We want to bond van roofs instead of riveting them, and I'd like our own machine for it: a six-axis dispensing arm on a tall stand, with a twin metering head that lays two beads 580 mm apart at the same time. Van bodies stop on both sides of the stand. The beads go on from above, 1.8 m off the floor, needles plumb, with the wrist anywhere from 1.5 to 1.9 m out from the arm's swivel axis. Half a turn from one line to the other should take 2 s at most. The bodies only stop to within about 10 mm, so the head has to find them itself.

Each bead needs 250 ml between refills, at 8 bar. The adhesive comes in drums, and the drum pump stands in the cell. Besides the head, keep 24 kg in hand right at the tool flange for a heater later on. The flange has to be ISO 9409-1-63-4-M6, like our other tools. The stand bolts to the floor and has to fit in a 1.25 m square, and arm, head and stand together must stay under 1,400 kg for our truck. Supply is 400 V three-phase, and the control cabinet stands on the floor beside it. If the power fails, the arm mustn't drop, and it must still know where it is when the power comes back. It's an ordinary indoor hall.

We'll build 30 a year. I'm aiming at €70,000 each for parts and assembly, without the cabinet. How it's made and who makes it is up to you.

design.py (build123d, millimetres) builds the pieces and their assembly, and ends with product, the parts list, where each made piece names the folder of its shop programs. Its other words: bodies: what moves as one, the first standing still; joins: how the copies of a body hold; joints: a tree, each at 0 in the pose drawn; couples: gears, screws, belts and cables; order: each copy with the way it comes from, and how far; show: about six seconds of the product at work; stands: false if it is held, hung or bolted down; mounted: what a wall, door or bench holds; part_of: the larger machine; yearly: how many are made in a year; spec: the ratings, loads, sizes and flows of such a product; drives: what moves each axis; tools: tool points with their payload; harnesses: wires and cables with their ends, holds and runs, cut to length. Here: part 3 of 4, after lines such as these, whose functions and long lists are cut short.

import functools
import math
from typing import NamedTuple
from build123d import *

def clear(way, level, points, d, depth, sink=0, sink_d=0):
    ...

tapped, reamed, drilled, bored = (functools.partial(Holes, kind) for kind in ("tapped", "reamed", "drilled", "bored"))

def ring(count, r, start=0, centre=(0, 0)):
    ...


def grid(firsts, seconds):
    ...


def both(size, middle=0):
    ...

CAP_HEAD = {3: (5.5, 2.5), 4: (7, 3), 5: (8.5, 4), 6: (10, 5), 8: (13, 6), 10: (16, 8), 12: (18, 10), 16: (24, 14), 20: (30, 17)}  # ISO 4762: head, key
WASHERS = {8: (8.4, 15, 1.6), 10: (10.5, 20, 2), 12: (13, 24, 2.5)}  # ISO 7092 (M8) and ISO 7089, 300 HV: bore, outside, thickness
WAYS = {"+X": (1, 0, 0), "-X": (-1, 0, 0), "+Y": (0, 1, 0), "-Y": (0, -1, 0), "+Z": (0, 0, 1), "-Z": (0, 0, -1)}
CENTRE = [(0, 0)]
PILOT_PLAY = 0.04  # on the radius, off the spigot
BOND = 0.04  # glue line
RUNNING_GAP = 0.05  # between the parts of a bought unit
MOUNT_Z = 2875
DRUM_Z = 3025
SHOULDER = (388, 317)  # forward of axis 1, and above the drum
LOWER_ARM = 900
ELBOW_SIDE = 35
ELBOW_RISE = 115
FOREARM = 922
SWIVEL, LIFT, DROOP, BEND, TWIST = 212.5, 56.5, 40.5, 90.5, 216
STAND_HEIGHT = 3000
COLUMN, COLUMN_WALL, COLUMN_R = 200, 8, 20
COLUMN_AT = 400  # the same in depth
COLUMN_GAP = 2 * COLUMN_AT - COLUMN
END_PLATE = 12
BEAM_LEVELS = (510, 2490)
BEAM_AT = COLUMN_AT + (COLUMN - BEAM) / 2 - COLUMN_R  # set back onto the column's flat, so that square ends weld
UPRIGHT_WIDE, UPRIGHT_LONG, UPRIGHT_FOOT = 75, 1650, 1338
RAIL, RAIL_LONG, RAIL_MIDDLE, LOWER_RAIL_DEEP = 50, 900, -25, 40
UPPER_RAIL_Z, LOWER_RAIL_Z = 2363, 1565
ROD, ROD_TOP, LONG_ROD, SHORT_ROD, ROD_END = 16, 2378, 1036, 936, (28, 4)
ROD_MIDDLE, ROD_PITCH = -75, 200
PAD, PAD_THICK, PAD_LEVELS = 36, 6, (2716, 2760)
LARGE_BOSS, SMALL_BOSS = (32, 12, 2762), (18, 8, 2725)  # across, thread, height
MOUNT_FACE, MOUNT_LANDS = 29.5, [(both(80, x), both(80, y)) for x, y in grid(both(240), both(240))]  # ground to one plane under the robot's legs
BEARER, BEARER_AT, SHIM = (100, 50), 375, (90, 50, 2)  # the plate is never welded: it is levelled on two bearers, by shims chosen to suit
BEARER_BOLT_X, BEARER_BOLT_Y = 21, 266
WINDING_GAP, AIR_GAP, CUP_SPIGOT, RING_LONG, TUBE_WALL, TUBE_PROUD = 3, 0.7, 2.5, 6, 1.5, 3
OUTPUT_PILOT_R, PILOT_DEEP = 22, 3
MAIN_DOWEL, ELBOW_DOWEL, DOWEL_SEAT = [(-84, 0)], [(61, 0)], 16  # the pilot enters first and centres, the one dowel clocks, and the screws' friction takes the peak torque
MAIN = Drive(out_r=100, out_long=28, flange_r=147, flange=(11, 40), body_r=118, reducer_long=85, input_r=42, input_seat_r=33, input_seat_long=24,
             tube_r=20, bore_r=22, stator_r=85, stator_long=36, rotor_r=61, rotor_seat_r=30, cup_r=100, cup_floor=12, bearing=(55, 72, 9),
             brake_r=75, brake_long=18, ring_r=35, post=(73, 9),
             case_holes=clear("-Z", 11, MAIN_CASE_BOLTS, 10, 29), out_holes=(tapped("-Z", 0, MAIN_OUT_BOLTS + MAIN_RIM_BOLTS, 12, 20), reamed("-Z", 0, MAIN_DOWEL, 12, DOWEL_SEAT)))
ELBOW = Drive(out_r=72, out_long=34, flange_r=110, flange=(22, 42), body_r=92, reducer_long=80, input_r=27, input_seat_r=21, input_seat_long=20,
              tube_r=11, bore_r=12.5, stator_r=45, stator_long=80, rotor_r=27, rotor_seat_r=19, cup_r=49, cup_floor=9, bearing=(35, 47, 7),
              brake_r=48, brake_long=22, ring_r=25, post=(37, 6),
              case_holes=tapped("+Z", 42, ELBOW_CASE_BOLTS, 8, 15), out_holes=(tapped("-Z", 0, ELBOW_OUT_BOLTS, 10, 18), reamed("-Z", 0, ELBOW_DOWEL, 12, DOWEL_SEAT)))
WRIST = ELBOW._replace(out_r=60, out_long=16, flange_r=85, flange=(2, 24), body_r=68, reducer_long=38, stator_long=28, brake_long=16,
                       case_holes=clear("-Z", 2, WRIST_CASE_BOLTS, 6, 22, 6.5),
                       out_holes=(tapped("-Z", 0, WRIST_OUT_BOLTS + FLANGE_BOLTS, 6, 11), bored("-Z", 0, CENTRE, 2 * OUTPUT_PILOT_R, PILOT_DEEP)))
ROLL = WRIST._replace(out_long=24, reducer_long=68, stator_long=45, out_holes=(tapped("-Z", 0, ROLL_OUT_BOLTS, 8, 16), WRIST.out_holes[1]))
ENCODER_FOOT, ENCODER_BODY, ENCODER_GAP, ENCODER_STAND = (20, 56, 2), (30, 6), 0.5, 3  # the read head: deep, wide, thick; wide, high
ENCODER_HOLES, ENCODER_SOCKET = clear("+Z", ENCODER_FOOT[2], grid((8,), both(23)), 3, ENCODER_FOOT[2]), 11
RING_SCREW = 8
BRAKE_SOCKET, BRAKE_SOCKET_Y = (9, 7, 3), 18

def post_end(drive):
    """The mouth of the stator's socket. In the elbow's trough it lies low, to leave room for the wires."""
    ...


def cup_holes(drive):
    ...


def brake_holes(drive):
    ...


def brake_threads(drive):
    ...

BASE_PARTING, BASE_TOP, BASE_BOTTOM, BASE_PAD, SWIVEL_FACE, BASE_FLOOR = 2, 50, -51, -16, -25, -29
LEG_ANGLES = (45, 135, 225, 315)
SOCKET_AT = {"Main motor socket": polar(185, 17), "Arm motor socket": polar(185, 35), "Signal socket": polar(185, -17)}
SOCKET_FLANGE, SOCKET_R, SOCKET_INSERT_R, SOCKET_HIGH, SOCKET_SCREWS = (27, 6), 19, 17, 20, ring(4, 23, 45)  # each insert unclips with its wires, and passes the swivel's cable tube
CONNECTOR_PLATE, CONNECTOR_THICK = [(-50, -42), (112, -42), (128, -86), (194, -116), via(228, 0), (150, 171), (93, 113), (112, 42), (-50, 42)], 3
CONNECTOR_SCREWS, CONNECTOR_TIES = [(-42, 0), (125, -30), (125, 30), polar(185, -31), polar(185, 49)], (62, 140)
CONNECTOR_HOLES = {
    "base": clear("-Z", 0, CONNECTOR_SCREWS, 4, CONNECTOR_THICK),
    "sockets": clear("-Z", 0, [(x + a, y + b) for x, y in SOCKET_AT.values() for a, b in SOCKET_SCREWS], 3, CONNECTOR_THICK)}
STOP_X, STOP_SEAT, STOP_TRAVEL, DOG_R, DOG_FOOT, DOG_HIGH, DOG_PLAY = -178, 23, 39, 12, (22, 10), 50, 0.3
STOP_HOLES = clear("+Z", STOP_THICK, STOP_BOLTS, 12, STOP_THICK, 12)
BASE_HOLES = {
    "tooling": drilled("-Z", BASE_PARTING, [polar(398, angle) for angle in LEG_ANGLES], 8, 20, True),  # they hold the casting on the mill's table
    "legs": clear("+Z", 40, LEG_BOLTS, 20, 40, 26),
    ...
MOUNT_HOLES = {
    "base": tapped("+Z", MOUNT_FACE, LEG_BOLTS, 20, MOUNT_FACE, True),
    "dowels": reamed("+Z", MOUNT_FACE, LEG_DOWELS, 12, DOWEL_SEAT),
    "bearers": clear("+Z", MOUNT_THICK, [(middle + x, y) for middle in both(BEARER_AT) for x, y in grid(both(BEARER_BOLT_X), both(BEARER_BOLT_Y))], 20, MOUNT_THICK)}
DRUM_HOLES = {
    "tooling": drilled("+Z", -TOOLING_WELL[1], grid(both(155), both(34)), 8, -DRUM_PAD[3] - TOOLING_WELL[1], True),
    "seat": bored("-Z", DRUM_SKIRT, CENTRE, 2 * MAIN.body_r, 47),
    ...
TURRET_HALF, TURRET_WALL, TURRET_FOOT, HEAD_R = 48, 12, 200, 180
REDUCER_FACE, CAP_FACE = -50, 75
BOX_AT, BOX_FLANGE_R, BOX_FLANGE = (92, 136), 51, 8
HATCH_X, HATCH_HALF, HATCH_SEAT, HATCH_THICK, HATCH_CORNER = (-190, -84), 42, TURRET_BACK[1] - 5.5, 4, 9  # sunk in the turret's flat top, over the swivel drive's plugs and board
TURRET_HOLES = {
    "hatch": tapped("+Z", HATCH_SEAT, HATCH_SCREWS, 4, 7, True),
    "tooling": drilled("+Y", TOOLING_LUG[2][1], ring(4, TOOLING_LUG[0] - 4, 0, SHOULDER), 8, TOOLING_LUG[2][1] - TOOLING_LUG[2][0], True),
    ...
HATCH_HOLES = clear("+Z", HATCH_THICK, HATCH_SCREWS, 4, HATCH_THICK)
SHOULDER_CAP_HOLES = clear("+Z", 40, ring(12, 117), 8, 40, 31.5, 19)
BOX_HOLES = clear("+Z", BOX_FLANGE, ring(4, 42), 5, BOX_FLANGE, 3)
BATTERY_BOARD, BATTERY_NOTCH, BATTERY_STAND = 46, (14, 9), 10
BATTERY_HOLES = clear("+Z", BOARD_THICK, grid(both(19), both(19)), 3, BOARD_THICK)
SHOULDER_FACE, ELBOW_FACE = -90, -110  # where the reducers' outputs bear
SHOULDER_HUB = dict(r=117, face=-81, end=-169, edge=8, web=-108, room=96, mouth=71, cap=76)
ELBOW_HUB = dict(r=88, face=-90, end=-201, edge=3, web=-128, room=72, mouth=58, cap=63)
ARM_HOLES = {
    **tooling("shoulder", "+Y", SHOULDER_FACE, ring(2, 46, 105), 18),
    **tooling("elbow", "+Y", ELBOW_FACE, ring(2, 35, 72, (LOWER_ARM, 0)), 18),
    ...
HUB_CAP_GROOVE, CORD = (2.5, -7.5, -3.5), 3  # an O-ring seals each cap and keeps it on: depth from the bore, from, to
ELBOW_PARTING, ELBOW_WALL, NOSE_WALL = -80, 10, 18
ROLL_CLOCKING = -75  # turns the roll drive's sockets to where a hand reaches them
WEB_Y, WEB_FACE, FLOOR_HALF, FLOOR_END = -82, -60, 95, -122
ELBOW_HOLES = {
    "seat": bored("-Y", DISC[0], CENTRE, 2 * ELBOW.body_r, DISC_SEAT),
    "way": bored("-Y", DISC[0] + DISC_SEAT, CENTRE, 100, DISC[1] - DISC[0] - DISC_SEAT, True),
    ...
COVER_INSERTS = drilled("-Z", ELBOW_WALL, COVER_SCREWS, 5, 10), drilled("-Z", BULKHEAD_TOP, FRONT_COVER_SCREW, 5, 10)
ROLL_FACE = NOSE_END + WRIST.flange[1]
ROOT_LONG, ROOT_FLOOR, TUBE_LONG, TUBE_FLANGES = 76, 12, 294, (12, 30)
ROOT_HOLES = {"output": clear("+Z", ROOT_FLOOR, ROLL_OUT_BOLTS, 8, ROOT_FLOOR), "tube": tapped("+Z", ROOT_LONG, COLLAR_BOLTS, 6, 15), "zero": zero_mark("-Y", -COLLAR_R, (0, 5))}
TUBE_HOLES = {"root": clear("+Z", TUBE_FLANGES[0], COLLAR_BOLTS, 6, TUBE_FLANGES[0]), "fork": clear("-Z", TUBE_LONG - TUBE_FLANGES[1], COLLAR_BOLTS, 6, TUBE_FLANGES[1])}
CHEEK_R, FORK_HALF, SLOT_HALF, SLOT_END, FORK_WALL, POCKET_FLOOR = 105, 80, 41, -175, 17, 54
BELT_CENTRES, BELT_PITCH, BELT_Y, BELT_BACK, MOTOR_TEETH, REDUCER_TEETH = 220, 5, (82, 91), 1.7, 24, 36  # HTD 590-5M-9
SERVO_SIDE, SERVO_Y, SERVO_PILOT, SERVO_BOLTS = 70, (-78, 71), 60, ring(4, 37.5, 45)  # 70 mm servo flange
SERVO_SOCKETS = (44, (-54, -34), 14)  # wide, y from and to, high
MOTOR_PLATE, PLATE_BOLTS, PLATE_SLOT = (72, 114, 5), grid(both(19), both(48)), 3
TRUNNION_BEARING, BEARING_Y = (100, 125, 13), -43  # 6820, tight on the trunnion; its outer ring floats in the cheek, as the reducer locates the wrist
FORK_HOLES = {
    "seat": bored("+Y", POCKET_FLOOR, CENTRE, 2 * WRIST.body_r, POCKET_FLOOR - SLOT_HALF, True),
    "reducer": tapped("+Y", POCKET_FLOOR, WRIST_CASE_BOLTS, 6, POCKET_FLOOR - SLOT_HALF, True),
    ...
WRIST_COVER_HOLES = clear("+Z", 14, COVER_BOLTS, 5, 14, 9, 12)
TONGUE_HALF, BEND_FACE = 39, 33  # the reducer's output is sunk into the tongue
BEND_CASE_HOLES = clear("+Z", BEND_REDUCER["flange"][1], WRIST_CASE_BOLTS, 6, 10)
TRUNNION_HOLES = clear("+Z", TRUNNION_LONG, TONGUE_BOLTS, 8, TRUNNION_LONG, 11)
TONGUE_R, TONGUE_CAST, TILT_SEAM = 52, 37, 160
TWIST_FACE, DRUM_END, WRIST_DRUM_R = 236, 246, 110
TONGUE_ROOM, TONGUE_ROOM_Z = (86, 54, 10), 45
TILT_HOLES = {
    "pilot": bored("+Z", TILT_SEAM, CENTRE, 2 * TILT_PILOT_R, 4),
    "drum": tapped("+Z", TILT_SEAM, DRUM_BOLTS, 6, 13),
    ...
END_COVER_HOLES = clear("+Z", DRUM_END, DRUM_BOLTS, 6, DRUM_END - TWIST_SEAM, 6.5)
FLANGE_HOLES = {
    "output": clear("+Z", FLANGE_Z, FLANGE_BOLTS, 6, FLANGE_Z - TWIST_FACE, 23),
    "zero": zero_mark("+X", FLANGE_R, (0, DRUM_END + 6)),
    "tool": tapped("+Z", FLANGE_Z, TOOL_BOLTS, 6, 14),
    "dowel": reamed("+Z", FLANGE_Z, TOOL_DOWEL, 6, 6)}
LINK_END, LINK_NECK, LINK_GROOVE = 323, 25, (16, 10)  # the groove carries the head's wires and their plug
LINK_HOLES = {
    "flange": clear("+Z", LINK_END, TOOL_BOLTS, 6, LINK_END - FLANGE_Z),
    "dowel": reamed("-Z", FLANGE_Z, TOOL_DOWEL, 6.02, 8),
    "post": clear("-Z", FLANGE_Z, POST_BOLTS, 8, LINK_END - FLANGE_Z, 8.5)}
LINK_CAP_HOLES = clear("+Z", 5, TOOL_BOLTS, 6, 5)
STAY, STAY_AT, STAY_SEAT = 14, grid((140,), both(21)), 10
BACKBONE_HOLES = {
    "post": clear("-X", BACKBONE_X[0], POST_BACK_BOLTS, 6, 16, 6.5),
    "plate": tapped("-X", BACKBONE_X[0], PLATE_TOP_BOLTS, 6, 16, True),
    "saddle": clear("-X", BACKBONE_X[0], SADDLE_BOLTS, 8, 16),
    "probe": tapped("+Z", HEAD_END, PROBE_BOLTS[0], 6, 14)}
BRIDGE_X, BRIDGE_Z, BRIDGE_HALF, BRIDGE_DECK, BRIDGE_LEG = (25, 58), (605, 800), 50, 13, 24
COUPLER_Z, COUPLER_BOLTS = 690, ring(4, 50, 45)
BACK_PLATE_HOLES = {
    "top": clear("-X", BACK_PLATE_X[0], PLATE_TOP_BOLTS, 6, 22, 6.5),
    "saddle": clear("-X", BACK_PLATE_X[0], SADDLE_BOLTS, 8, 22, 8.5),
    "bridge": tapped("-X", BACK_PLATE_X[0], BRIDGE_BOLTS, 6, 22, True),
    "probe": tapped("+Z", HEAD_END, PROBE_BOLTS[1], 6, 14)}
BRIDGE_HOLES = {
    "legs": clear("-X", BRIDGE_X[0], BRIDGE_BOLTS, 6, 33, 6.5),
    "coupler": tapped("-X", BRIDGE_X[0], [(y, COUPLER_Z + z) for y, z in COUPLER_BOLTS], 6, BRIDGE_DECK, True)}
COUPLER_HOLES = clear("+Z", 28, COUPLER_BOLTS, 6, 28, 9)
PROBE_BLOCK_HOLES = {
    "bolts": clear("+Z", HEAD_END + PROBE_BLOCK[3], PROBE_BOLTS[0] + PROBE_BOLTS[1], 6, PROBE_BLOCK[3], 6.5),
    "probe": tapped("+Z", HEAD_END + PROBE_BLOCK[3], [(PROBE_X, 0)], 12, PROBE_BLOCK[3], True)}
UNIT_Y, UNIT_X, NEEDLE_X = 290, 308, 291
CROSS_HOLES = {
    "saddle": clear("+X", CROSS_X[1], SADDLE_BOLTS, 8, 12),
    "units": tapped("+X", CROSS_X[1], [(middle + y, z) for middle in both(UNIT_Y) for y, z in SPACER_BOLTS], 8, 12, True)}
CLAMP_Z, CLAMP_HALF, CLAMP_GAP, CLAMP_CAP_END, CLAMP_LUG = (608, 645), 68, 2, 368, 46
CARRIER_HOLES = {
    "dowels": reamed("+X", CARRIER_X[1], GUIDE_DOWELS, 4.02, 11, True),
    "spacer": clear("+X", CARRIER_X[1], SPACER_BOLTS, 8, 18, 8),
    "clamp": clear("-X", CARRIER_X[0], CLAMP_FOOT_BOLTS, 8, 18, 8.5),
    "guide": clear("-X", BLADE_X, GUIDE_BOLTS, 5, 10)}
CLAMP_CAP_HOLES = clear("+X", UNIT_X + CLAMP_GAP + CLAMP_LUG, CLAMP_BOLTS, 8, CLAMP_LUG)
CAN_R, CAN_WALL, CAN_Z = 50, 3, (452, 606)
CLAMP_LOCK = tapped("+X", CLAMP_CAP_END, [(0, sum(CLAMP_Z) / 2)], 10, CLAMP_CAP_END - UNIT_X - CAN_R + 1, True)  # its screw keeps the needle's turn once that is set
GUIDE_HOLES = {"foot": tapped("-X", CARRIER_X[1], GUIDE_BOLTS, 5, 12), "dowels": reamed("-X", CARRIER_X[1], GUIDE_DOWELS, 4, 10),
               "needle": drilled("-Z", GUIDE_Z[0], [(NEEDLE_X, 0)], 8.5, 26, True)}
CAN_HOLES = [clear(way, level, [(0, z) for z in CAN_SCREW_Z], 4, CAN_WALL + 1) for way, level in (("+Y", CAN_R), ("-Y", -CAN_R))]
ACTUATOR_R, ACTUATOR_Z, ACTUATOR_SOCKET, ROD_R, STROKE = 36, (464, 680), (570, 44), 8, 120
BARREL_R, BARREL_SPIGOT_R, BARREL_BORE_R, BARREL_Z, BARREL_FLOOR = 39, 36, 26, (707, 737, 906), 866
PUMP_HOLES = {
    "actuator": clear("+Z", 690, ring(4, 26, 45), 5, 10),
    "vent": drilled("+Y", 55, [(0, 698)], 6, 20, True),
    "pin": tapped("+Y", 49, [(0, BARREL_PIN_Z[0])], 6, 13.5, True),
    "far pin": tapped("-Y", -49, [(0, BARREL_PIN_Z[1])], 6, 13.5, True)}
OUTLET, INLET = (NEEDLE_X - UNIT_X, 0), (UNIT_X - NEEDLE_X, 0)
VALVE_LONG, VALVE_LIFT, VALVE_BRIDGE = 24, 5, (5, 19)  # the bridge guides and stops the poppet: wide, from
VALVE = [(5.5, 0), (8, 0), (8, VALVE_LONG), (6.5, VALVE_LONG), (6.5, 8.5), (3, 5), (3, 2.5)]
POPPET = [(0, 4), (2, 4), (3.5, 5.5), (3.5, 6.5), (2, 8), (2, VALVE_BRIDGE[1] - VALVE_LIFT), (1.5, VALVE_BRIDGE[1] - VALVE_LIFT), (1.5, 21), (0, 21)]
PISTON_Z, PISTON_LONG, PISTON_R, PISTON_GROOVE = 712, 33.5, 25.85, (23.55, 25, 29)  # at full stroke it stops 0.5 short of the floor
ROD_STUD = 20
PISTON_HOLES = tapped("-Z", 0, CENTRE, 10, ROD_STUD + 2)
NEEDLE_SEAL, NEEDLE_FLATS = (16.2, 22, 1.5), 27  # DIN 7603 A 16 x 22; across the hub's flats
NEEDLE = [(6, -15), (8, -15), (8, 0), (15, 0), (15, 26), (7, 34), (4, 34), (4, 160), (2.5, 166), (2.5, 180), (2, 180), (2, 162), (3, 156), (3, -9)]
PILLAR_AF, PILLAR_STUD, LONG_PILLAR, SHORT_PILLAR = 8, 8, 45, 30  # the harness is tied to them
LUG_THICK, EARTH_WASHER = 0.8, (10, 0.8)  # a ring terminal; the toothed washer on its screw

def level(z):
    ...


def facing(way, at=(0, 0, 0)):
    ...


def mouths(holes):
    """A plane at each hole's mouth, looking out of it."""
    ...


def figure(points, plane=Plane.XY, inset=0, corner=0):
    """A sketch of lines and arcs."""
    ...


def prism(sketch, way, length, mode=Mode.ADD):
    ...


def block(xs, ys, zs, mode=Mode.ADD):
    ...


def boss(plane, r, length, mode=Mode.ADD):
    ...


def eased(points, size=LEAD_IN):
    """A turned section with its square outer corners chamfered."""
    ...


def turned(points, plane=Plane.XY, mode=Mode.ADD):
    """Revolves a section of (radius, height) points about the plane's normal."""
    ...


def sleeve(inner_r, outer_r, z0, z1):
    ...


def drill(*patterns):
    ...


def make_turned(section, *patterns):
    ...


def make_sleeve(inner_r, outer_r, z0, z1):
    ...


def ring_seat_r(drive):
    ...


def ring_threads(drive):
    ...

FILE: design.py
def make_piston():
    root, z0, z1 = PISTON_GROOVE
    with BuildPart() as piston:
        turned(eased(sleeve(0, PISTON_R, 0, PISTON_LONG)))
        turned(sleeve(root, BARREL_R, z0, z1), mode=Mode.SUBTRACT)
        drill(PISTON_HOLES)
    return piston.part


def make_needle():
    with BuildPart() as needle:
        turned(eased(NEEDLE))
        for y in both(NEEDLE_FLATS / 2):
            block(both(NEEDLE_FLATS), (y, 2 * y), (4, 20), Mode.SUBTRACT)
    return needle.part


def make_needle_seal():
    return make_sleeve(NEEDLE_SEAL[0] / 2, NEEDLE_SEAL[1] / 2, 0, NEEDLE_SEAL[2])


def make_o_ring(bore):
    with BuildPart() as seal:
        Torus((bore + CORD) / 2, CORD / 2)
    return seal.part


def make_valve_body():
    wide, start = VALVE_BRIDGE
    with BuildPart() as valve:
        turned(VALVE)
        block(both(wide / 2), both(VALVE[3][0] + 0.2), (start, VALVE_LONG))
        boss(level(start), POPPET[-2][0] + RUNNING_GAP, VALVE_LONG, Mode.SUBTRACT)
    return valve.part


def make_poppet():
    with BuildPart() as poppet:
        turned(POPPET)
    return poppet.part


def actuator_threads():
    return tapped("+Z", ACTUATOR_Z[1], PUMP_HOLES["actuator"].points, 5, 12)


def make_actuator_case():
    top, face = ACTUATOR_Z
    with BuildPart() as case:
        turned(eased([(0, top), (ACTUATOR_R, top), (ACTUATOR_R, face), (16 - PILOT_PLAY, face), (16 - PILOT_PLAY, face + 8), (ROD_R + RUNNING_GAP, face + 8),
                      (ROD_R + RUNNING_GAP, top + 50), (0, top + 50)]))
        boss(facing("-X", (-ROD_R - 2, 0, ACTUATOR_SOCKET[0])), 8, ACTUATOR_SOCKET[1] - ROD_R - 2)
        drill(actuator_threads())
    return case.part


def make_actuator_rod():
    top = ACTUATOR_Z[0] + 50 + RUNNING_GAP
    return make_turned([(0, top), (ROD_R, top), (ROD_R, PISTON_Z), (5, PISTON_Z), (5, PISTON_Z + ROD_STUD), (0, PISTON_Z + ROD_STUD)])


# ---------------------------------------------------------------- standard parts

def hexagon(across_flats, z, length, mode=Mode.ADD):
    prism(figure(ring(6, across_flats / math.sqrt(3)), level(z)), "+Z", length, mode)


def make_screw(d, length):
    head, key = CAP_HEAD[d]
    with BuildPart() as screw:
        turned([(0, -length), (d / 2, -length), (d / 2, 0), (head / 2, 0), (head / 2, 0.9 * d), (0.45 * head, d), (0, d)])
        hexagon(key, 0.45 * d, d, Mode.SUBTRACT)
    return screw.part


def make_button_screw(d, length, flange=0):
    with BuildPart() as screw:
        turned([(0, -length), (d / 2, -length), (d / 2, 0), (0.95 * d, 0), (0.95 * d, 0.1 * d), (0.45 * d, 0.55 * d), (0, 0.55 * d)])
        if flange:
            boss(Plane.XY, flange / 2, 0.2 * d)
        hexagon((d + 1) / 2, 0.18 * d, d, Mode.SUBTRACT)
    return screw.part


def make_earth_screw():
    wide, thick = EARTH_WASHER
    with BuildPart() as screw:
        add(Pos(0, 0, thick) * make_screw(5, 10))
        boss(Plane.XY, wide / 2, thick)
    return screw.part

def make_washer(d):
    bore, outside, thick = WASHERS[d]
    return make_sleeve(bore / 2, outside / 2, 0, thick)


def make_hex_bolt(d, length):
    with BuildPart() as bolt:
        boss(level(-length), d / 2, length)
        hexagon(1.5 * d, 0, 0.625 * d)
    return bolt.part


def make_set_screw(d, length):
    with BuildPart() as screw:
        turned(eased(sleeve(0, d / 2, -length, 0)))
        hexagon(d / 2, -min(d, 4.5), 5, Mode.SUBTRACT)
    return screw.part


def make_dowel(d, length):
    return make_turned(sleeve(0, d / 2, 0, length))


def make_diamond_pin():
    with BuildPart() as pin:
        add(make_dowel(12.015, 30))  # m6
        for sign in (-1, 1):
            prism(figure([(sign * x, y) for x, y in ((0.5, -7), (7, -7), (7, 7), (0.5, 7), (5, 0))], level(DOWEL_SEAT)), "+Z", DOWEL_SEAT, Mode.SUBTRACT)
    return pin.part


def pillar_thread(length):
    return tapped("+Z", length, CENTRE, 5, 10)


def make_pillar(length):
    with BuildPart() as pillar:
        boss(level(-PILLAR_STUD), 2.5, PILLAR_STUD)
        hexagon(PILLAR_AF, 0, length)
        drill(pillar_thread(length))
    return pillar.part


def make_board_spacer():
    with BuildPart() as spacer:
        boss(level(-6), 1.5, 6)
        hexagon(5.5, 0, BATTERY_STAND)
        drill(tapped("+Z", BATTERY_STAND, CENTRE, 3, 6))
    return spacer.part


def socket_threads():
    return tapped("-Z", 0, SOCKET_SCREWS, 3, SOCKET_FLANGE[1], True)


def make_socket():
    r, thick = SOCKET_FLANGE
    return make_turned([(0, SOCKET_HIGH), (SOCKET_R, SOCKET_HIGH), (SOCKET_R, thick), (r, thick), (r, 0), (SOCKET_R, 0), (SOCKET_R, -CONNECTOR_THICK), (SOCKET_INSERT_R, -CONNECTOR_THICK),
                        (SOCKET_INSERT_R, 10), (0, 10)], socket_threads())


# ---------------------------------------------------------------- the links' frames

WORLD = Location()
BASE_AT = Pos(0, 0, MOUNT_Z)
MOUNT_AT = BASE_AT * Pos(0, 0, -MOUNT_FACE)
TURRET_AT = Pos(0, 0, DRUM_Z) * Rot(0, 0, SWIVEL)
ARM_AT = TURRET_AT * Pos(SHOULDER[0], 0, SHOULDER[1]) * Rot(0, -LIFT, 0)
ELBOW_AT = ARM_AT * Pos(LOWER_ARM, ELBOW_SIDE, 0) * Rot(0, LIFT + DROOP, 0)
FORK_AT = ELBOW_AT * Pos(FOREARM, 0, ELBOW_RISE)
TILT_AT = FORK_AT * Rot(0, 90 + BEND, 0)
HEAD_AT = TILT_AT * Rot(0, 0, TWIST)


def on(frame, way, x=0, y=0, z=0):
    """A place in that frame whose z looks along way."""
    return frame * facing(way, (x, y, z)).location


def spot(frame, x=0, y=0, z=0):
    return [round(v, 3) for v in (frame * Pos(x, y, z)).position]


def heading(frame, x=0, y=0, z=0):
    return [round(v, 6) for v in ((frame * Pos(x, y, z)).position - frame.position).normalized()]


# size, name, the case's place and body, the output's place and body
CARTRIDGES = {
    "swivel": (MAIN, "Main", TURRET_AT * Pos(0, 0, MOUNT_Z + SWIVEL_FACE - DRUM_Z), "turret", BASE_AT * Pos(0, 0, SWIVEL_FACE), "stand"),
    "shoulder": (MAIN, "Main", on(TURRET_AT, "+Y", SHOULDER[0], SHOULDER_FACE, SHOULDER[1]) * Rot(0, 0, -140), "turret", on(ARM_AT, "+Y", y=SHOULDER_FACE), "lower arm"),
    "elbow": (ELBOW, "Elbow", on(ELBOW_AT, "+Y", y=ELBOW_FACE - ELBOW_SIDE) * Rot(0, 0, -90), "elbow box", on(ARM_AT, "+Y", LOWER_ARM, ELBOW_FACE), "lower arm"),
    "roll": (ROLL, "Roll", on(ELBOW_AT, "-X", ROLL_FACE, 0, ELBOW_RISE) * Rot(0, 0, ROLL_CLOCKING), "elbow box", on(ELBOW_AT, "-X", ROLL_FACE, 0, ELBOW_RISE), "forearm"),
    "twist": (WRIST, "Wrist", on(TILT_AT, "-Z", z=TWIST_FACE), "tilt housing", on(HEAD_AT, "-Z", z=TWIST_FACE), "head")}

# ---------------------------------------------------------------- copies, in their order of assembly
# Cap screws are class 12.9. Screws, pillars and studs go in with medium thread locker, valves with thread sealant, and earth screws dry.

places, bodies, joins, order, named, pillars, earths = {}, {"stand": []}, [], [], {}, {}, {}


def place(piece, body, at):
    places.setdefault(piece, []).append(at)
    copy = f"{piece}-{len(places[piece])}"
    bodies.setdefault(body, []).append(copy)
    return copy


def put(steps, copies, frame, way="+Z", travel=250):
    steps.append({"put": list(copies), "from": heading(frame, *WAYS[way]), "travel": travel})


def fit(steps, piece, body, at, way="+Z", travel=250, **held):
    """One copy comes in along its own axis way; held names its joins, as in press="Shaft-1"."""
    copy = place(piece, body, at)
    put(steps, [copy], at, way, travel)
    joins.extend([copy, other, how] for how, others in held.items() for other in ([others] if isinstance(others, str) else others))
    return copy


def fill(steps, piece, body, frame, holes, proud=0, travel=250):
    """A copy in each of the holes."""
    copies = [place(piece, body, frame * mouth.location * Pos(0, 0, proud - holes.sink)) for mouth in mouths(holes)]
    put(steps, copies, frame, holes.way, travel)
    return copies


def bolt(steps, body, frame, holes, length):
    return fill(steps, f"Screw M{holes.d}x{length}", body, frame, holes, travel=length + holes.sink + 20)


def bolt_on_washers(steps, body, frame, holes, length):
    fill(steps, f"Washer M{holes.d}", body, frame, holes, travel=holes.sink + 20)
    fill(steps, f"Screw M{holes.d}x{length}", body, frame, holes, WASHERS[holes.d][2], length + holes.sink + 20)


def locate(steps, body, frame, holes, copy, angle=0):
    """A round pin, and a diamond pin that gives way along the line between the two."""
    for piece, mouth in zip(("Dowel 12x30", "Diamond pin"), mouths(holes)):
        fit(steps, piece, body, frame * mouth.location * Pos(0, 0, -DOWEL_SEAT) * Rot(0, 0, angle), press=copy)


def bring(steps, name, built, frame, way="+Z", travel=400):
    """A group that was built aside."""
    steps.append({"group": name, "steps": built})
    put(steps, ["@" + name], frame, way, travel)


def build_stand(steps):
    body, face, columns = "stand", COLUMN_AT + COLUMN / 2, {}
    for x, y in grid(both(COLUMN_AT), both(COLUMN_AT)):
        foot = fit(steps, "Foot plate", body, Pos(x, y) * Rot(0, 0, 180 * (y > 0)))
        columns[x, y] = fit(steps, "Column", body, Pos(x, y, END_PLATE), weld=foot)  # all welds of the stand are MAG fillets
    left, right = both(COLUMN_AT)
    for z in BEAM_LEVELS:
        for sign in (-1, 1):
            row = sign * COLUMN_AT
            fit(steps, "Cross beam", body, on(WORLD, "+X", -COLUMN_GAP / 2, sign * BEAM_AT, z), "+X", STAND_HEIGHT, weld=[columns[left, row], columns[right, row]])
            fit(steps, "Cross beam", body, on(WORLD, "+Y", row, -COLUMN_GAP / 2, z), "-Y", STAND_HEIGHT, weld=[columns[row, left], columns[row, right]])
    for x, row in zip(both(BEARER_AT), (left, right)):
        fit(steps, "Bearer", body, on(MOUNT_AT, "-Y", x, COLUMN_GAP / 2, -SHIM[2] - BEARER[1] / 2), "+Y", weld=[columns[row, left], columns[row, right]])
    for (x, y), column in columns.items():
        fit(steps, "Cap plate", body, Pos(x, y, STAND_HEIGHT - END_PLATE), weld=column)
    rails = {}
    for sign, outward, own in ((-1, "-Y", "+Y"), (1, "+Y", "-Y")):
        pair, start = [columns[x, sign * COLUMN_AT] for x in (left, right)], RAIL_MIDDLE - RAIL_LONG / 2
        rails[sign] = [fit(steps, "Upper rail", body, on(WORLD, "+X", start, sign * (face + RAIL / 2), UPPER_RAIL_Z), own, weld=pair),
                       fit(steps, "Lower rail", body, on(WORLD, "+X", start, sign * (face + LOWER_RAIL_DEEP / 2), LOWER_RAIL_Z), own, weld=pair)]
        for x in both((RAIL_LONG + UPRIGHT_WIDE) / 2, RAIL_MIDDLE):
            fit(steps, "Frame upright", body, Pos(x, sign * (face + RAIL / 2), UPRIGHT_FOOT), outward, weld=rails[sign])
    for k, (piece, length) in enumerate((("Long rod", LONG_ROD), ("Short rod", SHORT_ROD), ("Long rod", LONG_ROD)), -1):
        at = Pos(ROD_MIDDLE + k * ROD_PITCH, ROD / 2 - face, ROD_TOP - length)
        rod = fit(steps, piece, body, at, "+Z", STAND_HEIGHT, weld=rails[-1])
        fit(steps, "Rod end", body, on(at, "-Z"), weld=rod)
    for piece, (*_, z) in (("Large boss", LARGE_BOSS), ("Small boss", SMALL_BOSS)):
        fit(steps, piece, body, on(WORLD, "+X", -COLUMN_GAP / 2, left, z), weld=columns[left, left])
    for way, x in zip(("-X", "+X"), both(COLUMN / 2, right)):
        for z in PAD_LEVELS:
            fit(steps, "Column pad", body, on(WORLD, way, x, left, z), weld=columns[right, left])
    for x, y in grid(both(BEARER_AT), both(BEARER_BOLT_Y)):
        fit(steps, "Levelling shim", body, MOUNT_AT * Pos(x, y, -SHIM[2]))
    seat = []
    locate(seat, body, MOUNT_AT, MOUNT_HOLES["dowels"], fit(seat, "Mounting plate", body, MOUNT_AT), LEG_ANGLES[0])
    bring(steps, "seat", seat, WORLD)
    bolt(steps, body, MOUNT_AT, MOUNT_HOLES["bearers"], 60)


def encoder_at(axis):
    drive, _, at, *_ = CARTRIDGES[axis]
    return at * Pos(drive.ring_r + ENCODER_GAP, 0, drive.brake_end + ENCODER_STAND)


def fit_encoder_head(steps, axis):
    body = CARTRIDGES[axis][3]
    named[axis]["encoder"] = fit(steps, "Encoder head", body, encoder_at(axis))
    named[axis]["last"] = bolt(steps, body, encoder_at(axis), ENCODER_HOLES, 6)[-1]


def build_cartridge(axis):
    drive, size, at, body, out_at, out_body = CARTRIDGES[axis]
    steps, rotor_body, rear = [], axis + " rotor", "Large" if drive is MAIN else "Small"
    case, output, entry = place(f"{size} reducer case", body, at), place(f"{size} reducer output", out_body, out_at), place(f"{size} reducer input", rotor_body, at)
    put(steps, [case, output, entry], at)
    shaft = fit(steps, f"{size} shaft", rotor_body, at, glue=entry)  # retaining compound takes up the play at the flats
    rotor = fit(steps, f"{size} rotor", rotor_body, at, glue=shaft)
    wound = []
    cup = fit(wound, f"{size} motor cup", body, at)
    stator = fit(wound, f"{size} stator", body, at, "-Z", glue=cup)
    bring(steps, axis + " stator", wound, at)
    bolt(steps, body, at, cup_holes(drive), 65 if drive is MAIN else 12)
    bearing_at = at * Pos(0, 0, drive.cup_end - drive.bearing[2])
    rings = [place(f"{rear} bearing inner ring", rotor_body, bearing_at), place(f"{rear} bearing outer ring", body, bearing_at)]
    put(steps, rings, at)
    kind, model = ("Elbow", ELBOW) if drive is ELBOW else (rear, MAIN if drive is MAIN else WRIST)
    brake_at = at * Pos(0, 0, drive.cup_end - model.cup_end)
    brake = [place(f"{kind} brake field", body, brake_at), place(f"{kind} brake disc", rotor_body, brake_at)]
    put(steps, brake, at)  # its hub slides onto the shaft's flat, and the encoder ring keeps it on: ring, brake, cup and bearing come off by their screws
    joins.append([rings[0], shaft, "press"])
    bolt(steps, body, at, brake_holes(drive), 20 if model is WRIST else 25)
    ring_at = at * Pos(0, 0, drive.shaft_end - RING_LONG)
    fit(steps, f"{rear} encoder ring", rotor_body, ring_at)
    for holes in ring_threads(drive):
        fill(steps, "Ring screw", rotor_body, ring_at, holes, ring_seat_r(drive) - BOND + RING_SCREW - drive.ring_r, 15)
    fit(steps, f"{size} cable tube", out_body, out_at, glue=output)
    if drive in (MAIN, ELBOW):
        joins.extend([dowel, output, "press"] for dowel in fill(steps, "Dowel 12x24", out_body, out_at, drive.out_holes[1], -DOWEL_SEAT))
    named[axis] = dict(stator=stator, rotor=rotor, entry=entry, output=output, case=case, brake=brake[0])
    if drive is not ELBOW:
        fit_encoder_head(steps, axis)
    return steps


def fit_pillar(steps, name, body, at, length=LONG_PILLAR, travel=30):
    pillars[name] = fit(steps, f"Tie pillar {length}", body, at, travel=travel)
    fit(steps, "Pillar head", body, at * Pos(0, 0, length), travel=12)  # keeps the tie on


def fit_earth(steps, name, body, face):
    earths[name] = fit(steps, "Earth screw", body, face * Pos(0, 0, LUG_THICK), travel=30), face


def mouth_of(frame, holes):
    return frame * mouths(holes)[0].location * Pos(0, 0, -holes.sink)


def build_turret(steps):
    body, swivel, neck, wired = "turret", [], [], []
    drum = fit(swivel, "Swivel drum", body, TURRET_AT)
    locate(swivel, body, TURRET_AT, DRUM_HOLES["dowels"], drum)
    fit_earth(swivel, "drum", body, mouth_of(TURRET_AT, DRUM_HOLES["earth"]))
    fit_pillar(swivel, "drum", body, TURRET_AT * mouths(DRUM_HOLES["pillar"])[0].location)
    bring(swivel, "swivel drive", build_cartridge("swivel"), TURRET_AT, "-Z")
    bolt(swivel, body, CARTRIDGES["swivel"][2], MAIN.case_holes, 45)
    fit(neck, "Turret", body, TURRET_AT)
    fill(neck, "Inspection plug", body, TURRET_AT, TURRET_HOLES["plug"])
    fit_pillar(neck, "turret", body, on(TURRET_AT, "+Y", BOX_AT[0], TURRET_WALL - TURRET_HALF, BOX_AT[1]))
    bring(swivel, "neck", neck, TURRET_AT)
    bolt(swivel, body, TURRET_AT, DRUM_HOLES["turret"], 55)
    fit(steps, "Base", "stand", BASE_AT)
    bolt(steps, "stand", BASE_AT, BASE_HOLES["legs"], 40)
    fit(steps, "Earth screw", "stand", mouth_of(BASE_AT, BASE_HOLES["earth"]), travel=30)  # for the cell's bonding lead
    fit(steps, "Stop dog", "stop dog", BASE_AT * Pos(STOP_X, 0, STOP_SEAT - DOG_FOOT[1] - DOG_PLAY))
    fit(steps, "Stop plate", "stand", BASE_AT * Pos(0, 0, STOP_SEAT))
    bolt(steps, "stand", BASE_AT * Pos(0, 0, STOP_SEAT), STOP_HOLES, 25)
    bring(steps, "turret", swivel, WORLD)
    bolt(steps, "stand", BASE_AT, BASE_HOLES["output"], 30)
    plate_at = BASE_AT * Pos(0, 0, BASE_BOTTOM - CONNECTOR_THICK)
    fit(wired, "Connector plate", "stand", plate_at)
    for socket, (x, y) in SOCKET_AT.items():
        fit(wired, socket, "stand", BASE_AT * Pos(x, y, BASE_BOTTOM))
    fill(wired, "Socket screw", "stand", plate_at, CONNECTOR_HOLES["sockets"])
    bring(steps, "sockets", wired, plate_at, "-Z")
    fill(steps, "Hatch screw", "stand", plate_at, CONNECTOR_HOLES["base"])
    for plug in ("front plug", "rear plug"):
        fill(steps, "Drain plug", "stand", BASE_AT, BASE_HOLES[plug], -1.5)
    at = CARTRIDGES["shoulder"][2]
    bring(steps, "shoulder drive", build_cartridge("shoulder"), at, "-Z")
    bolt(steps, body, at, MAIN.case_holes, 45)
    fit_pillar(steps, "shoulder", body, at * mouths(brake_threads(MAIN)[1])[0].location)


def build_lower_arm(steps):
    body = "lower arm"
    fit(steps, "Lower arm", body, ARM_AT, "-Y")
    bolt_on_washers(steps, body, ARM_AT, ARM_HOLES["shoulder"], 35)
    box, elbow = "elbow box", []
    fit(elbow, "Elbow housing", box, ELBOW_AT)
    bring(elbow, "elbow drive", build_cartridge("elbow"), ELBOW_AT, "-Y")
    bolt_on_washers(elbow, box, ELBOW_AT, ELBOW_HOLES["reducer"], 70)
    fit_encoder_head(elbow, "elbow")
    bring(elbow, "roll drive", build_cartridge("roll"), ELBOW_AT, "+X")
    bolt(elbow, box, CARTRIDGES["roll"][2], WRIST.case_holes, 30)
    fit_pillar(elbow, "floor", box, on(ELBOW_AT, "+Z", *ELBOW_HOLES["floor pillar"].points[0], ELBOW_WALL))
    fit_earth(elbow, "floor", box, on(ELBOW_AT, "+Z", *ELBOW_HOLES["earth"].points[0], ELBOW_WALL))
    bring(steps, "elbow", elbow, ELBOW_AT, "+Y")
    bolt_on_washers(steps, body, ARM_AT, ARM_HOLES["elbow"], 30)
    fit_earth(steps, "shoulder hub", body, mouth_of(ARM_AT, ARM_HOLES["earth"]))
    for hub in ("shoulder", "elbow"):
        fit_pillar(steps, hub + " hub", body, ARM_AT * mouths(ARM_HOLES[hub + " pillar"])[0].location)
    (x, z), = ELBOW_HOLES["web pillar"].points
    fit_pillar(steps, "web", box, on(ELBOW_AT, "+Y", x, WEB_FACE, z))


def build_wrist(steps):
    body, tilt = "forearm", "tilt housing"
    root_at = on(ELBOW_AT, "+X", ROLL_FACE, 0, ELBOW_RISE)
    tube_at = root_at * Pos(0, 0, ROOT_LONG)
    fit(steps, "Forearm root", body, root_at)
    bolt_on_washers(steps, body, root_at, ROOT_HOLES["output"], 25)
    fit(steps, "Forearm tube", body, tube_at)
    bolt(steps, body, tube_at, TUBE_HOLES["root"], 25)
    fit(steps, "Fork", body, FORK_AT, "+X")
    for mouth in mouths(TUBE_HOLES["fork"]):  # these are laid in sideways, between the tube's flanges
        moves = (0, 0, -60), (mouth.origin.X, mouth.origin.Y, 0)
        steps.append({"put": [place("Screw M6x45", body, tube_at * mouth.location)], "path": [spot(Pos(-tube_at.position) * tube_at, *move) for move in moves]})
    fit(steps, "Tilt housing", tilt, TILT_AT)
    reducer_at, belt_side = on(FORK_AT, "+Y", y=BEND_FACE), on(FORK_AT, "+Y")
    put(steps, [place("Bend reducer case", body, reducer_at), place("Bend reducer output", tilt, on(TILT_AT, "+Y", y=BEND_FACE)), place("Bend reducer input", "bend pulley", reducer_at)], reducer_at)
    bolt(steps, body, reducer_at, BEND_CASE_HOLES, 20)
    bearing_at, trunnion_at = on(FORK_AT, "-Y", y=BEARING_Y), on(TILT_AT, "-Y", y=-TONGUE_HALF)
    pivot = []
    trunnion = fit(pivot, "Trunnion", tilt, trunnion_at)
    inner, outer = place("Trunnion bearing inner ring", tilt, bearing_at), place("Trunnion bearing outer ring", body, bearing_at)
    put(pivot, [inner, outer], bearing_at, "-Z")
    joins.append([trunnion, inner, "press"])
    bring(steps, "pivot", pivot, trunnion_at)
    bolt(steps, tilt, trunnion_at, TRUNNION_HOLES, 100)
    servo_at = belt_side * Pos(-BELT_CENTRES, 0)
    plate_at = servo_at * Pos(0, 0, SERVO_Y[1])
    fit(steps, "Motor plate", body, plate_at)
    bolt(steps, body, plate_at, clear("+Z", MOTOR_PLATE[2], PLATE_BOLTS, 5, MOTOR_PLATE[2]), 16)
    put(steps, [place("Bend servo case", body, servo_at), place("Bend servo shaft", "bend rotor", servo_at)], servo_at, "-Z")
    bolt(steps, body, plate_at, clear("+Z", MOTOR_PLATE[2], SERVO_BOLTS, 5, MOTOR_PLATE[2]), 12)
    fit(steps, "Motor pulley", "bend rotor", servo_at, glue="Bend servo shaft-1")  # both pulleys are keyed, and kept on by retaining compound
    fit(steps, "Reducer pulley", "bend pulley", belt_side, glue="Bend reducer input-1")
    steps.append({"put": [place("Belt", body, belt_side)], "in_place": "wound"})  # an endless belt: hooked over the small pulley, slid onto the large one, and tensioned at the plate's slots
    for name, mouth in zip(("fork root", "servo"), mouths(FORK_HOLES["pillars"])):
        fit_pillar(steps, name, body, FORK_AT * mouth.location, SHORT_PILLAR)
    fit_pillar(steps, "tongue", tilt, TILT_AT * mouths(TILT_HOLES["pillar"])[0].location, travel=TILT_SEAM)
    fit_earth(steps, "cheek", body, mouth_of(FORK_AT, FORK_HOLES["earth"]))
    fit_earth(steps, "bowl", tilt, mouth_of(TILT_AT, TILT_HOLES["earth"]))
    drum = []
    fit(drum, "Twist housing", tilt, TILT_AT)
    bring(drum, "twist drive", build_cartridge("twist"), TILT_AT)
    bolt(drum, tilt, CARTRIDGES["twist"][2], WRIST.case_holes, 30)
    bring(steps, "wrist drum", drum, TILT_AT)  # its sockets stand out below the housing, and are plugged in the open seam
    fit(steps, "Tool flange", "head", HEAD_AT)
    bolt(steps, "head", HEAD_AT, FLANGE_HOLES["output"], 50)
    cover = fit(steps, "End cover", tilt, TILT_AT)
    bolt(steps, tilt, TILT_AT, END_COVER_HOLES, 90)
    fit(steps, "Lip seal", tilt, TILT_AT, press=cover)
    joins.extend([dowel, "Tool flange-1", "press"] for dowel in fill(steps, "Dowel 6x12", "head", HEAD_AT, FLANGE_HOLES["dowel"], -6))


def valve_places(at):
    return {"Refill": on(at, "-Z", *INLET, BARREL_Z[2]), "Outlet": at * Pos(*OUTLET, BARREL_FLOOR)}


def build_metering_unit(at, unit):
    body, plunger, steps = "head", f"plunger {unit}", []
    fit(steps, "Pump body", body, at)
    put(steps, [place("Actuator case", body, at), place("Actuator rod", plunger, at)], at, "-Z")
    bolt(steps, body, at, PUMP_HOLES["actuator"], 20)
    piston = fit(steps, "Piston", plunger, at * Pos(0, 0, PISTON_Z))
    fit(steps, "Piston seal", plunger, at * Pos(0, 0, PISTON_Z + sum(PISTON_GROOVE[1:]) / 2), press=piston)
    fit(steps, "Barrel", body, at)
    for pin in ("pin", "far pin"):
        fill(steps, "Barrel pin", body, at, PUMP_HOLES[pin], travel=40)  # run in flush: they hold the barrel in shear, and their tips stay clear of its wall
    for valve, seat in valve_places(at).items():
        put(steps, [place(f"{valve} valve", body, seat), place(f"{valve} poppet", f"{valve.lower()} poppet {unit}", seat)], at)
    fit(steps, "Needle seal", body, at * Pos(*OUTLET, BARREL_Z[2]))
    fit(steps, "Needle", body, at * Pos(*OUTLET, BARREL_Z[2] + NEEDLE_SEAL[2]))
    fit(steps, "Motor can", body, at, "-Z")
    fit(steps, "Can cap", body, at, "-Z")
    for holes in CAN_HOLES:
        fill(steps, "Can screw", body, at, holes, travel=30)
    return steps


def build_head():
    body, steps, at = "head", [], HEAD_AT
    fit(steps, "Head post", body, at)
    fit(steps, "Backbone", body, at, "-X")
    bolt(steps, body, at, BACKBONE_HOLES["post"], 20)
    fit(steps, "Head link", body, at, "-Z")
    bolt(steps, body, at, LINK_HOLES["post"], 30)
    stays = [fit(steps, "Stay rod", body, at * Pos(x, y), travel=450, glue="Head post-1") for x, y in STAY_AT]  # set in their sockets with retaining compound
    fit(steps, "Saddle", body, at, glue=stays)
    fit(steps, "Back plate", body, at, "-X")
    bolt(steps, body, at, BACK_PLATE_HOLES["top"], 30)
    bolt(steps, body, at, BACK_PLATE_HOLES["saddle"], 45)
    fit(steps, "Coupler bridge", body, at, "-X")
    bolt(steps, body, at, BRIDGE_HOLES["legs"], 40)
    coupler_at = on(at, "-X", BRIDGE_X[0], 0, COUPLER_Z)
    fit(steps, "Parking coupler", body, coupler_at)
    bolt(steps, body, coupler_at, COUPLER_HOLES, 30)
    fit(steps, "Probe block", body, at)
    bolt(steps, body, at, PROBE_BLOCK_HOLES["bolts"], 25)
    fill(steps, "Touch probe", body, at, PROBE_BLOCK_HOLES["probe"])
    fit(steps, "Cross plate", body, at, "+X")
    bolt(steps, body, at, CROSS_HOLES["saddle"], 25)
    for y, unit in zip(both(UNIT_Y), "AB"):
        row = at * Pos(0, y)
        fit(steps, "Unit spacer", body, row, "+X")
        fit(steps, "Carrier", body, row, "+X")
        bolt(steps, body, row, CARRIER_HOLES["spacer"], 50)
        clamp = fit(steps, "Clamp block", body, row, "+X")
        bolt(steps, body, row, CARRIER_HOLES["clamp"], 25)
        bring(steps, f"unit {unit}", build_metering_unit(row * Pos(UNIT_X, 0), unit), row, "+X")
        pump = f"Pump body-{len(places['Pump body'])}"
        joins.append([clamp, pump, "clamp"])
        fit(steps, "Clamp cap", body, row, "+X", clamp=pump)
        bolt(steps, body, row, CLAMP_CAP_HOLES, 65)
        guide = fit(steps, "Needle guide", body, row)
        joins.extend([dowel, guide, "press"] for dowel in fill(steps, "Guide dowel", body, row, GUIDE_HOLES["dowels"], -GUIDE_HOLES["dowels"].depth, 40))  # they stand out behind the blade, to be drawn
        bolt(steps, body, row, CARRIER_HOLES["guide"], 20)
        fill(steps, "Screw M10x25", body, row, CLAMP_LOCK, 25 + UNIT_X + CAN_R - CLAMP_CAP_END)
    return steps


def close_up(steps):
    box_at = on(TURRET_AT, "+Y", BOX_AT[0], CAP_FACE, BOX_AT[1])
    board_at = box_at * Pos(0, 0, BATTERY_STAND)
    fill(steps, "Board spacer", "turret", TURRET_AT, TURRET_HOLES["board"])
    fit(steps, "Battery board", "turret", board_at)
    bolt(steps, "turret", board_at, BATTERY_HOLES, 6)
    bring(steps, "head", build_head(), HEAD_AT, travel=100)
    cap_at = HEAD_AT * Pos(0, 0, LINK_END)
    fit(steps, "Link cap", "head", cap_at, travel=100)
    bolt(steps, "head", cap_at, LINK_CAP_HOLES, 40)
    fit(steps, "Battery box", "turret", box_at)
    bolt(steps, "turret", box_at, BOX_HOLES, 16)
    cap_at = on(TURRET_AT, "+Y", SHOULDER[0], CAP_FACE, SHOULDER[1])
    fit(steps, "Shoulder cap", "turret", cap_at)
    bolt(steps, "turret", cap_at, SHOULDER_CAP_HOLES, 20)
    hatch_at = TURRET_AT * Pos(0, 0, HATCH_SEAT)
    fit(steps, "Turret hatch", "turret", hatch_at)
    fill(steps, "Hatch screw", "turret", hatch_at, HATCH_HOLES)
    for name, x, hub in (("Shoulder", 0, SHOULDER_HUB), ("Elbow", LOWER_ARM, ELBOW_HUB)):
        sealed, cap_at = [], on(ARM_AT, "-Y", x, hub["end"])
        cap = fit(sealed, f"{name} hub cap", "lower arm", cap_at)
        fit(sealed, f"{name} cap seal", "lower arm", cap_at * Pos(0, 0, sum(HUB_CAP_GROOVE[1:]) / 2), "-Z", press=[cap, "Lower arm-1"])  # squeezed by a sixth between groove and bore
        bring(steps, f"{name.lower()} hub cap", sealed, cap_at)
    hood = []
    cover = fit(hood, "Motor cover", "elbow box", ELBOW_AT)
    joins.extend([insert, cover, "press"] for holes in COVER_INSERTS for insert in fill(hood, "Cover insert", "elbow box", ELBOW_AT, holes))  # knurled, and melted in
    bring(steps, "motor cover", hood, ELBOW_AT)
    bolt(steps, "elbow box", ELBOW_AT, ELBOW_HOLES["cover"], 12)
    bolt(steps, "elbow box", ELBOW_AT, ELBOW_HOLES["front cover"], 40)
    for way, y in (("+Y", FORK_HALF), ("-Y", -FORK_HALF)):
        fit(steps, "Wrist cover", "forearm", on(FORK_AT, way, y=y))
        bolt(steps, "forearm", on(FORK_AT, way, y=y), WRIST_COVER_HOLES, 16)


for stage in (build_stand, build_turret, build_lower_arm, build_wrist, close_up):
    stage(order)


# ---------------------------------------------------------------- wiring
# The controller stands in a cabinet of its own; its three cables end at the sockets under the base. Through the two motor sockets it feeds:
#   565 V DC link from 3 x 400 V, 25 A: six servo stages with sine filters and safe torque off; U, V, W and PE to each motor.
#     Swivel and shoulder 14 A (32 peak) on AWG12, elbow 6 A (14) on AWG16, roll 3.5 A (8), bend 3 A (7) and twist 2.5 A (6) on AWG20.
#     Each stage gives its peak for one second, trips when the rms current passes the rated one, and stops at 120 C in the winding.
#     Every link that motor wires pass has an earth wire, on a bare spot under a screw that holds nothing else. The cell's bonding lead goes to the screw under the base.
# Through the signal socket, which has nothing above 24 V:
#   24 V brake rail, 6 A: six monitored outputs fused at 2 A, an AWG24 pair to each brake; swivel and shoulder 1.2 A, elbow 0.9 A, the others 0.6 A.
#   5 V encoder rail, limited to 0.3 A a channel: each encoder has a screened cable and an RS-485 channel of its own, and sends its motor's temperature too.
#     The screens are earthed at the socket. A pair from the battery board goes from encoder to encoder, and feeds only their turn counters.
#   24 V tool rail, 8 A: two outputs fused at 4 A, an AWG20 pair to each metering actuator; screened CAN runs to A and on to B; the touch probe has a 24 V input limited to 0.1 A.
# The stop buttons and gate switches of the cell are wired to the cabinet in two channels: the stages brake the arm, then their torque, the brake rail and the tool rail are cut.

# socket, AWG, motor A, brake A, the motor's plug
MOTOR_WIRES = {"swivel": ("main motors", 12, 14, 1.2, "Mega-Fit 2x2"), "shoulder": ("main motors", 12, 14, 1.2, "Mega-Fit 2x2"), "elbow": ("arm motors", 16, 6, 0.9, "Mega-Fit 2x2"),
               "roll": ("arm motors", 20, 3.5, 0.6, "Mini-Fit 2x2"), "bend": ("arm motors", 20, 3, 0.6, "Mini-Fit 2x4"), "twist": ("arm motors", 20, 2.5, 0.6, "Mini-Fit 2x2")}
PLUGGED = {"shoulder": pillars["shoulder"], "elbow": pillars["elbow hub"], "roll": pillars["elbow hub"]}  # the twist drive is plugged on its way in
CONTACTS = {"main motors": CENTRE + ring(9, 12), "arm motors": CENTRE + ring(6, 6.8) + ring(12, 13.6), "signals": [point for k in (1, 2, 3, 4) for point in ring(6 * k, 3.6 * k)]}
ends, holds, runs, wires, cables = {}, {}, [], [], []


def track(frame, *points):
    return [spot(frame, *point) for point in points]


def plug(name, copy, kind, frame, at, out, row=(0, 1, 0), **more):
    ends[name] = {"on": copy, "by": kind, "at": spot(frame, *at), "out": heading(frame, *out), "row": heading(frame, *row), "fitted_in_place": True, **more}


def tie(name, frame, at, along, copy=None, after=None):
    holds[name] = {"tie": copy or pillars[name], "at": spot(frame, *at), "along": heading(frame, *along), "after": after or pillars.get(name, "@head")}


def run(start, length, points, end, cover=None, among=runs):
    among.append({"via": [start, length, *points, end]} | ({"cover": cover} if cover else {}))


def through(axis, sense):
    """Along a drive's cable tube, from its output to its encoder (1) or back (-1)."""
    drive, _, at, *_ = CARTRIDGES[axis]
    return track(at, (0, 0, PILOT_DEEP), (0, 0, drive.shaft_end / 2), (0, 0, drive.shaft_end))[::sense]


def contact(socket):
    """The next free contact of a socket under the base."""
    pins = ends[socket]["pins"]
    pins[str(len(pins) + 1)] = spot(Pos(*ends[socket]["at"]), *CONTACTS[socket][len(pins)])
    return str(len(pins))


def feed(socket, end, gauge, amps, nets, pins="1234"):
    for pin, (net, colour) in zip(pins, nets.items()):
        wires.append([net, f"{socket}.{contact(socket)}", f"{end}.{pin}", f"AWG{gauge} PTFE flex 600 V {colour}", 0 if net == "PE" else amps])


def screened(end, cores):
    cables.append({"kind": "2x2x0.14 screened robot cable", "d": 3.2, "from": "signals", "to": end,
                   "cores": [[net, contact("signals"), str(pin), colour, amps] for pin, (net, colour, amps) in enumerate(cores, 1)]})


for name, (socket, (x, y)), amps in zip(CONTACTS, SOCKET_AT.items(), (35, 16, 5)):
    plug(name, socket + "-1", "ferrule", BASE_AT, (x, y, BASE_BOTTOM + SOCKET_HIGH), (0, 0, 1), pins={}, amps=amps)  # crimp contacts
CHANNEL = [("+5V", "red", 0.15), ("GND", "black", 0.15), ("A", "green", 0.05), ("B", "yellow", 0.05), ("screen", "grey", 0)]

for axis, (socket, gauge, amps, brake_amps, housing) in MOTOR_WIRES.items():
    coil = {f"{axis} brake+": "red", f"{axis} brake-": "blue"}
    phases = {f"{axis} U": "brown", f"{axis} V": "black", f"{axis} W": "grey", "PE": "green-yellow"}
    if axis == "bend":  # one housing, with earth and an empty way between phases and brake
        feed(socket, "bend motor", gauge, amps, phases, "1523")
        feed("signals", "bend motor", 24, brake_amps, coil, "48")
        for end, kind, x in zip(("bend motor", "bend encoder"), (housing, "JST GH 9"), both(11, -BELT_CENTRES)):
            plug(end, "Bend servo case-1", kind, FORK_AT, (x, SERVO_SOCKETS[1][0], -(SERVO_SIDE + SERVO_SOCKETS[2]) / 2), (0, -1, 0), (1, 0, 0), after=pillars["servo"])
    else:
        feed(socket, axis + " motor" + " lead" * (axis == "elbow"), gauge, amps, phases)
        feed("signals", axis + " brake" + " lead" * (axis == "elbow"), 24, brake_amps, coil)
        drive, _, at, *_ = CARTRIDGES[axis]
        plug(axis + " motor", named[axis]["stator"], housing, at, (-drive.post[0], 0, post_end(drive)), (0, 0, 1))
        plug(axis + " brake", named[axis]["brake"], "JST XH 2", at, (-drive.ring_r - 8, BRAKE_SOCKET_Y, drive.brake_end + BRAKE_SOCKET[2]), (0, 0, 1), (1, 0, 0))
        plug(axis + " encoder", named[axis]["encoder"], "JST GH 9", encoder_at(axis), (ENCODER_SOCKET, 0, ENCODER_BODY[1]), (0, 0, 1))
        if axis in PLUGGED:
            for part in ("motor", "brake", "encoder")[2 * (axis == "elbow"):]:
                ends[f"{axis} {part}"]["after"] = PLUGGED[axis]
    screened(axis + " encoder", [(f"{axis} {net}", colour, amps) for net, colour, amps in CHANNEL])

ends["battery"] = {"board": "Battery board-1", "ref": "J1", "out": heading(TURRET_AT, y=1), "after": "Battery board-1"}
for pin, (net, colour) in enumerate((("VBAT", "orange"), ("GND", "brown")), 1):
    sources = [f"battery.{pin}"] + [f"{axis} encoder.{pin + 7}" for axis in MOTOR_WIRES]
    wires += [[net, source, f"{axis} encoder.{pin + 5}", f"AWG26 PTFE flex 600 V {colour}", 0.01] for source, axis in zip(sources, MOTOR_WIRES)]

CAN, PROBE_NETS = {"CAN H": "white", "CAN L": "violet"}, {"probe +24V": "brown", "probe": "black"}
TOOL_RAILS = {name: {f"{name} +24V": "red", f"{name} 0V": "blue"} for name in ("dose A", "dose B")}


def can_pair(start, start_pins, end, end_pins):
    return {"kind": "1x2x0.14 twisted pair PTFE robot cable", "d": 1.8, "from": start, "to": end, "cores": [[net, a, b, colour, 0.05] for (net, colour), a, b in zip(CAN.items(), start_pins, end_pins)]}


# Before the last motor the tool cable's jacket ends, and its four cores go through axis 6 as loose fine wires.
feed("signals", "head", 20, 3, TOOL_RAILS["dose A"] | TOOL_RAILS["dose B"])
ends["twist drive"] = {"by": "strip", "at": spot(TILT_AT, 0, 3, TONGUE_ROOM_Z), "along": heading(TILT_AT, z=1), "body": "tilt housing"}
screened("twist drive", [(net, colour, 0.05) for net, colour in (PROBE_NETS | CAN).items()] + [("tool screen", "grey", 0)])
wires += [[net, f"twist drive.{pin}", f"head.{pin + 4}", f"AWG26 PTFE flex 600 V {colour}", 0.05] for pin, (net, colour) in enumerate((PROBE_NETS | CAN).items(), 1)]

# The harness is threaded on as the arm grows. In the joints its fine-stranded wires and thin torsion cables lie loose and greased in a wide braid, so each twists on its own.
tie("turret", TURRET_AT, (81, -6, 145), (3, 0, 4))
for name, x in zip(("channel", "window"), CONNECTOR_TIES):
    tie(name, BASE_AT, (x, 0, BASE_BOTTOM + 9), (1, 0, 0), "Connector plate-1", "@sockets")
run("window", 170, track(BASE_AT, (170, 0, -33), (186, 8, 0), (184, 32, 22), (178, 52, 4)), "main motors", "ties")
run("window", 250, track(BASE_AT, (176, 2, -35), (203, 20, -5), (198, 62, 24), (168, 96, 24), (152, 106, 0)), "arm motors", "ties")
run("window", 175, track(BASE_AT, (172, -2, -34), (190, -10, 0), (186, -32, 22), (178, -52, 4)), "signals", "ties")
run("channel", 79, [], "window", "braid")
run("channel", 420, track(BASE_AT, (24, 0, -38), (2, 0, -15)) + through("swivel", 1)[1:] + track(TURRET_AT, (10, 0, 40), (48, 0, 98)), "turret", "braid")
tie("drum", TURRET_AT, (122, -5, 38), (-3, 0, -1), after="@swivel drive")
run("turret", 225, track(TURRET_AT, (118, -12, 165), (160, -14, 135), (166, -10, 80)), "drum", "ties")
run("drum", 237, track(TURRET_AT, (60, -24, 32), (-10, -28, 34), (-58, -14, 26), (-72, -2, 12)), "swivel motor", "ties")
run("drum", 210, track(TURRET_AT, (60, 20, 30), (0, 28, 30), (-38, 21, 12)), "swivel brake", "twisted")
run("drum", 105, track(TURRET_AT, (70, -2, 30), (49, 0, 12)), "swivel encoder")
run("turret", 165, track(TURRET_AT, (96, 10, 162), (95, 45, 156), (92, 85, 154), (88, 108, 151), (78, 108, 146)), "battery", "twisted")
at = CARTRIDGES["shoulder"][2]
tie("shoulder", at, (1, -68, 187), (0, 4, 3))
run("turret", 384, track(TURRET_AT, (115, -6, 172), (190, -8, 200), (272, 5, 222)) + track(at, (-8, -115, 130), (-6, -102, 153), (-3, -88, 170)), "shoulder", "ties")
run("shoulder", 135, track(at, (-12, -45, 202), (-50, -18, 203), (-71, -2, 186)), "shoulder motor")
run("shoulder", 135, track(at, (-8, -45, 203), (-28, -12, 203), (-42, 15, 182)), "shoulder brake", "twisted")
run("shoulder", 120, track(at, (8, -45, 204), (30, -20, 208), (45, -2, 190)), "shoulder encoder")
tie("shoulder hub", ARM_AT, (38, -148, 22), (6, -1, 2))
run("shoulder", 348, track(at, (0, -35, 203), (0, -8, 190)) + through("shoulder", -1) + track(ARM_AT, (3, -112, 2), (16, -140, 11)), "shoulder hub", "braid")
tie("elbow hub", ARM_AT, (LOWER_ARM - 52, -146, 12), (10, -3, -2))
run("shoulder hub", 821, track(ARM_AT, (130, -128, 40), (300, -127, 36), (500, -128, 28), (700, -132, 20), (800, -139, 18)), "elbow hub", "braid")
tie("floor", ELBOW_AT, (-68, 49, 44), (-1, -3, 5), after=PLUGGED["elbow"])
run("elbow hub", 410, track(ARM_AT, (LOWER_ARM - 26, -149, 6), (LOWER_ARM - 4, -130, 1)) + through("elbow", 1) + track(ELBOW_AT, (-8, 76, 6), (-34, 86, 24), (-60, 70, 34)), "floor", "braid")
run("floor", 195, track(ELBOW_AT, (-72, 40, 75), (-50, 56, 98), (-20, 88, 82), (-2, 86, 46)), "elbow encoder")
tie("web", ELBOW_AT, (15, -24, 116), (1, 0, 0))
run("floor", 165, track(ELBOW_AT, (-68, 20, 85), (-38, -14, 110)), "web", "ties")
INLINE = {f"elbow {part} lead": {"by": kind, "at": spot(ELBOW_AT, 25, y, 72), "row": heading(ELBOW_AT, y=1), "body": "elbow box", "after": pillars["web"], "fitted_in_place": True}
          for part, kind, y in (("motor", "Mega-Fit 2x2", 22), ("brake", "JST SM 2", 42))}
for name, pair in INLINE.items():
    ends[name] = pair | {"out": heading(ELBOW_AT, x=-1), "mates": f"{name.capitalize()}.arm"}
run("floor", 125, track(ELBOW_AT, (-66, 32, 76), (-30, 22, 76)), "elbow motor lead")
run("floor", 120, track(ELBOW_AT, (-64, 38, 76), (-30, 42, 74)), "elbow brake lead", "twisted")
run("web", 100, track(ELBOW_AT, (46, 10, 107)), "roll motor")
run("web", 105, track(ELBOW_AT, (50, 10, 118)), "roll brake", "twisted")
run("web", 75, track(ELBOW_AT, (45, -27, 118)), "roll encoder")
tie("fork root", FORK_AT, (-153, -68, 56), (5, 0, -1))
run("web", 810, through("roll", -1) + track(FORK_AT, (-500, 0, 0), (-350, 0, 15), (-285, -4, 39), (-258, -12, 43), (-225, -40, 48), (-188, -66, 54)), "fork root", "braid")
tie("servo", FORK_AT, (-152, -74, -38), (-10, -4, -3))
run("fork root", 145, track(FORK_AT, (-122, -68, 36), (-116, -68, -10)), "servo", "ties")
run("servo", 105, track(FORK_AT, (-188, -86, -47), (-220, -86, -45)), "bend motor")
run("servo", 80, track(FORK_AT, (-178, -84, -42), (-200, -80, -42)), "bend encoder")
tie("tongue", TILT_AT, (0, 9, 85), (0, 0, 1))
run("fork root", 275, track(FORK_AT, (-90, -80, 30), (-38, -86, 8), (-4, -62, 0), (0, -30, 0)) + track(TILT_AT, (0, -4, 12)), "twist drive")
run("twist drive", 42, [], "tongue")
run("twist drive", 160, track(TILT_AT, (-18, -14, 64), (-36, 0, 78), (-22, 19, 94), (-34, 6, 114)), "twist motor")
run("twist drive", 170, track(TILT_AT, (-8, -18, 62), (-36, -21, 80), (-10, -20, 102), (-31, -18, 120)), "twist brake", "twisted")
run("twist drive", 165, track(TILT_AT, (8, 10, 66), (32, 18, 76), (34, -10, 84), (35, -12, 104)), "twist encoder")
tie("link", HEAD_AT, (43, 0, LINK_END - LINK_GROOVE[1] + 3), (1, 0, 0), "Head link-1")
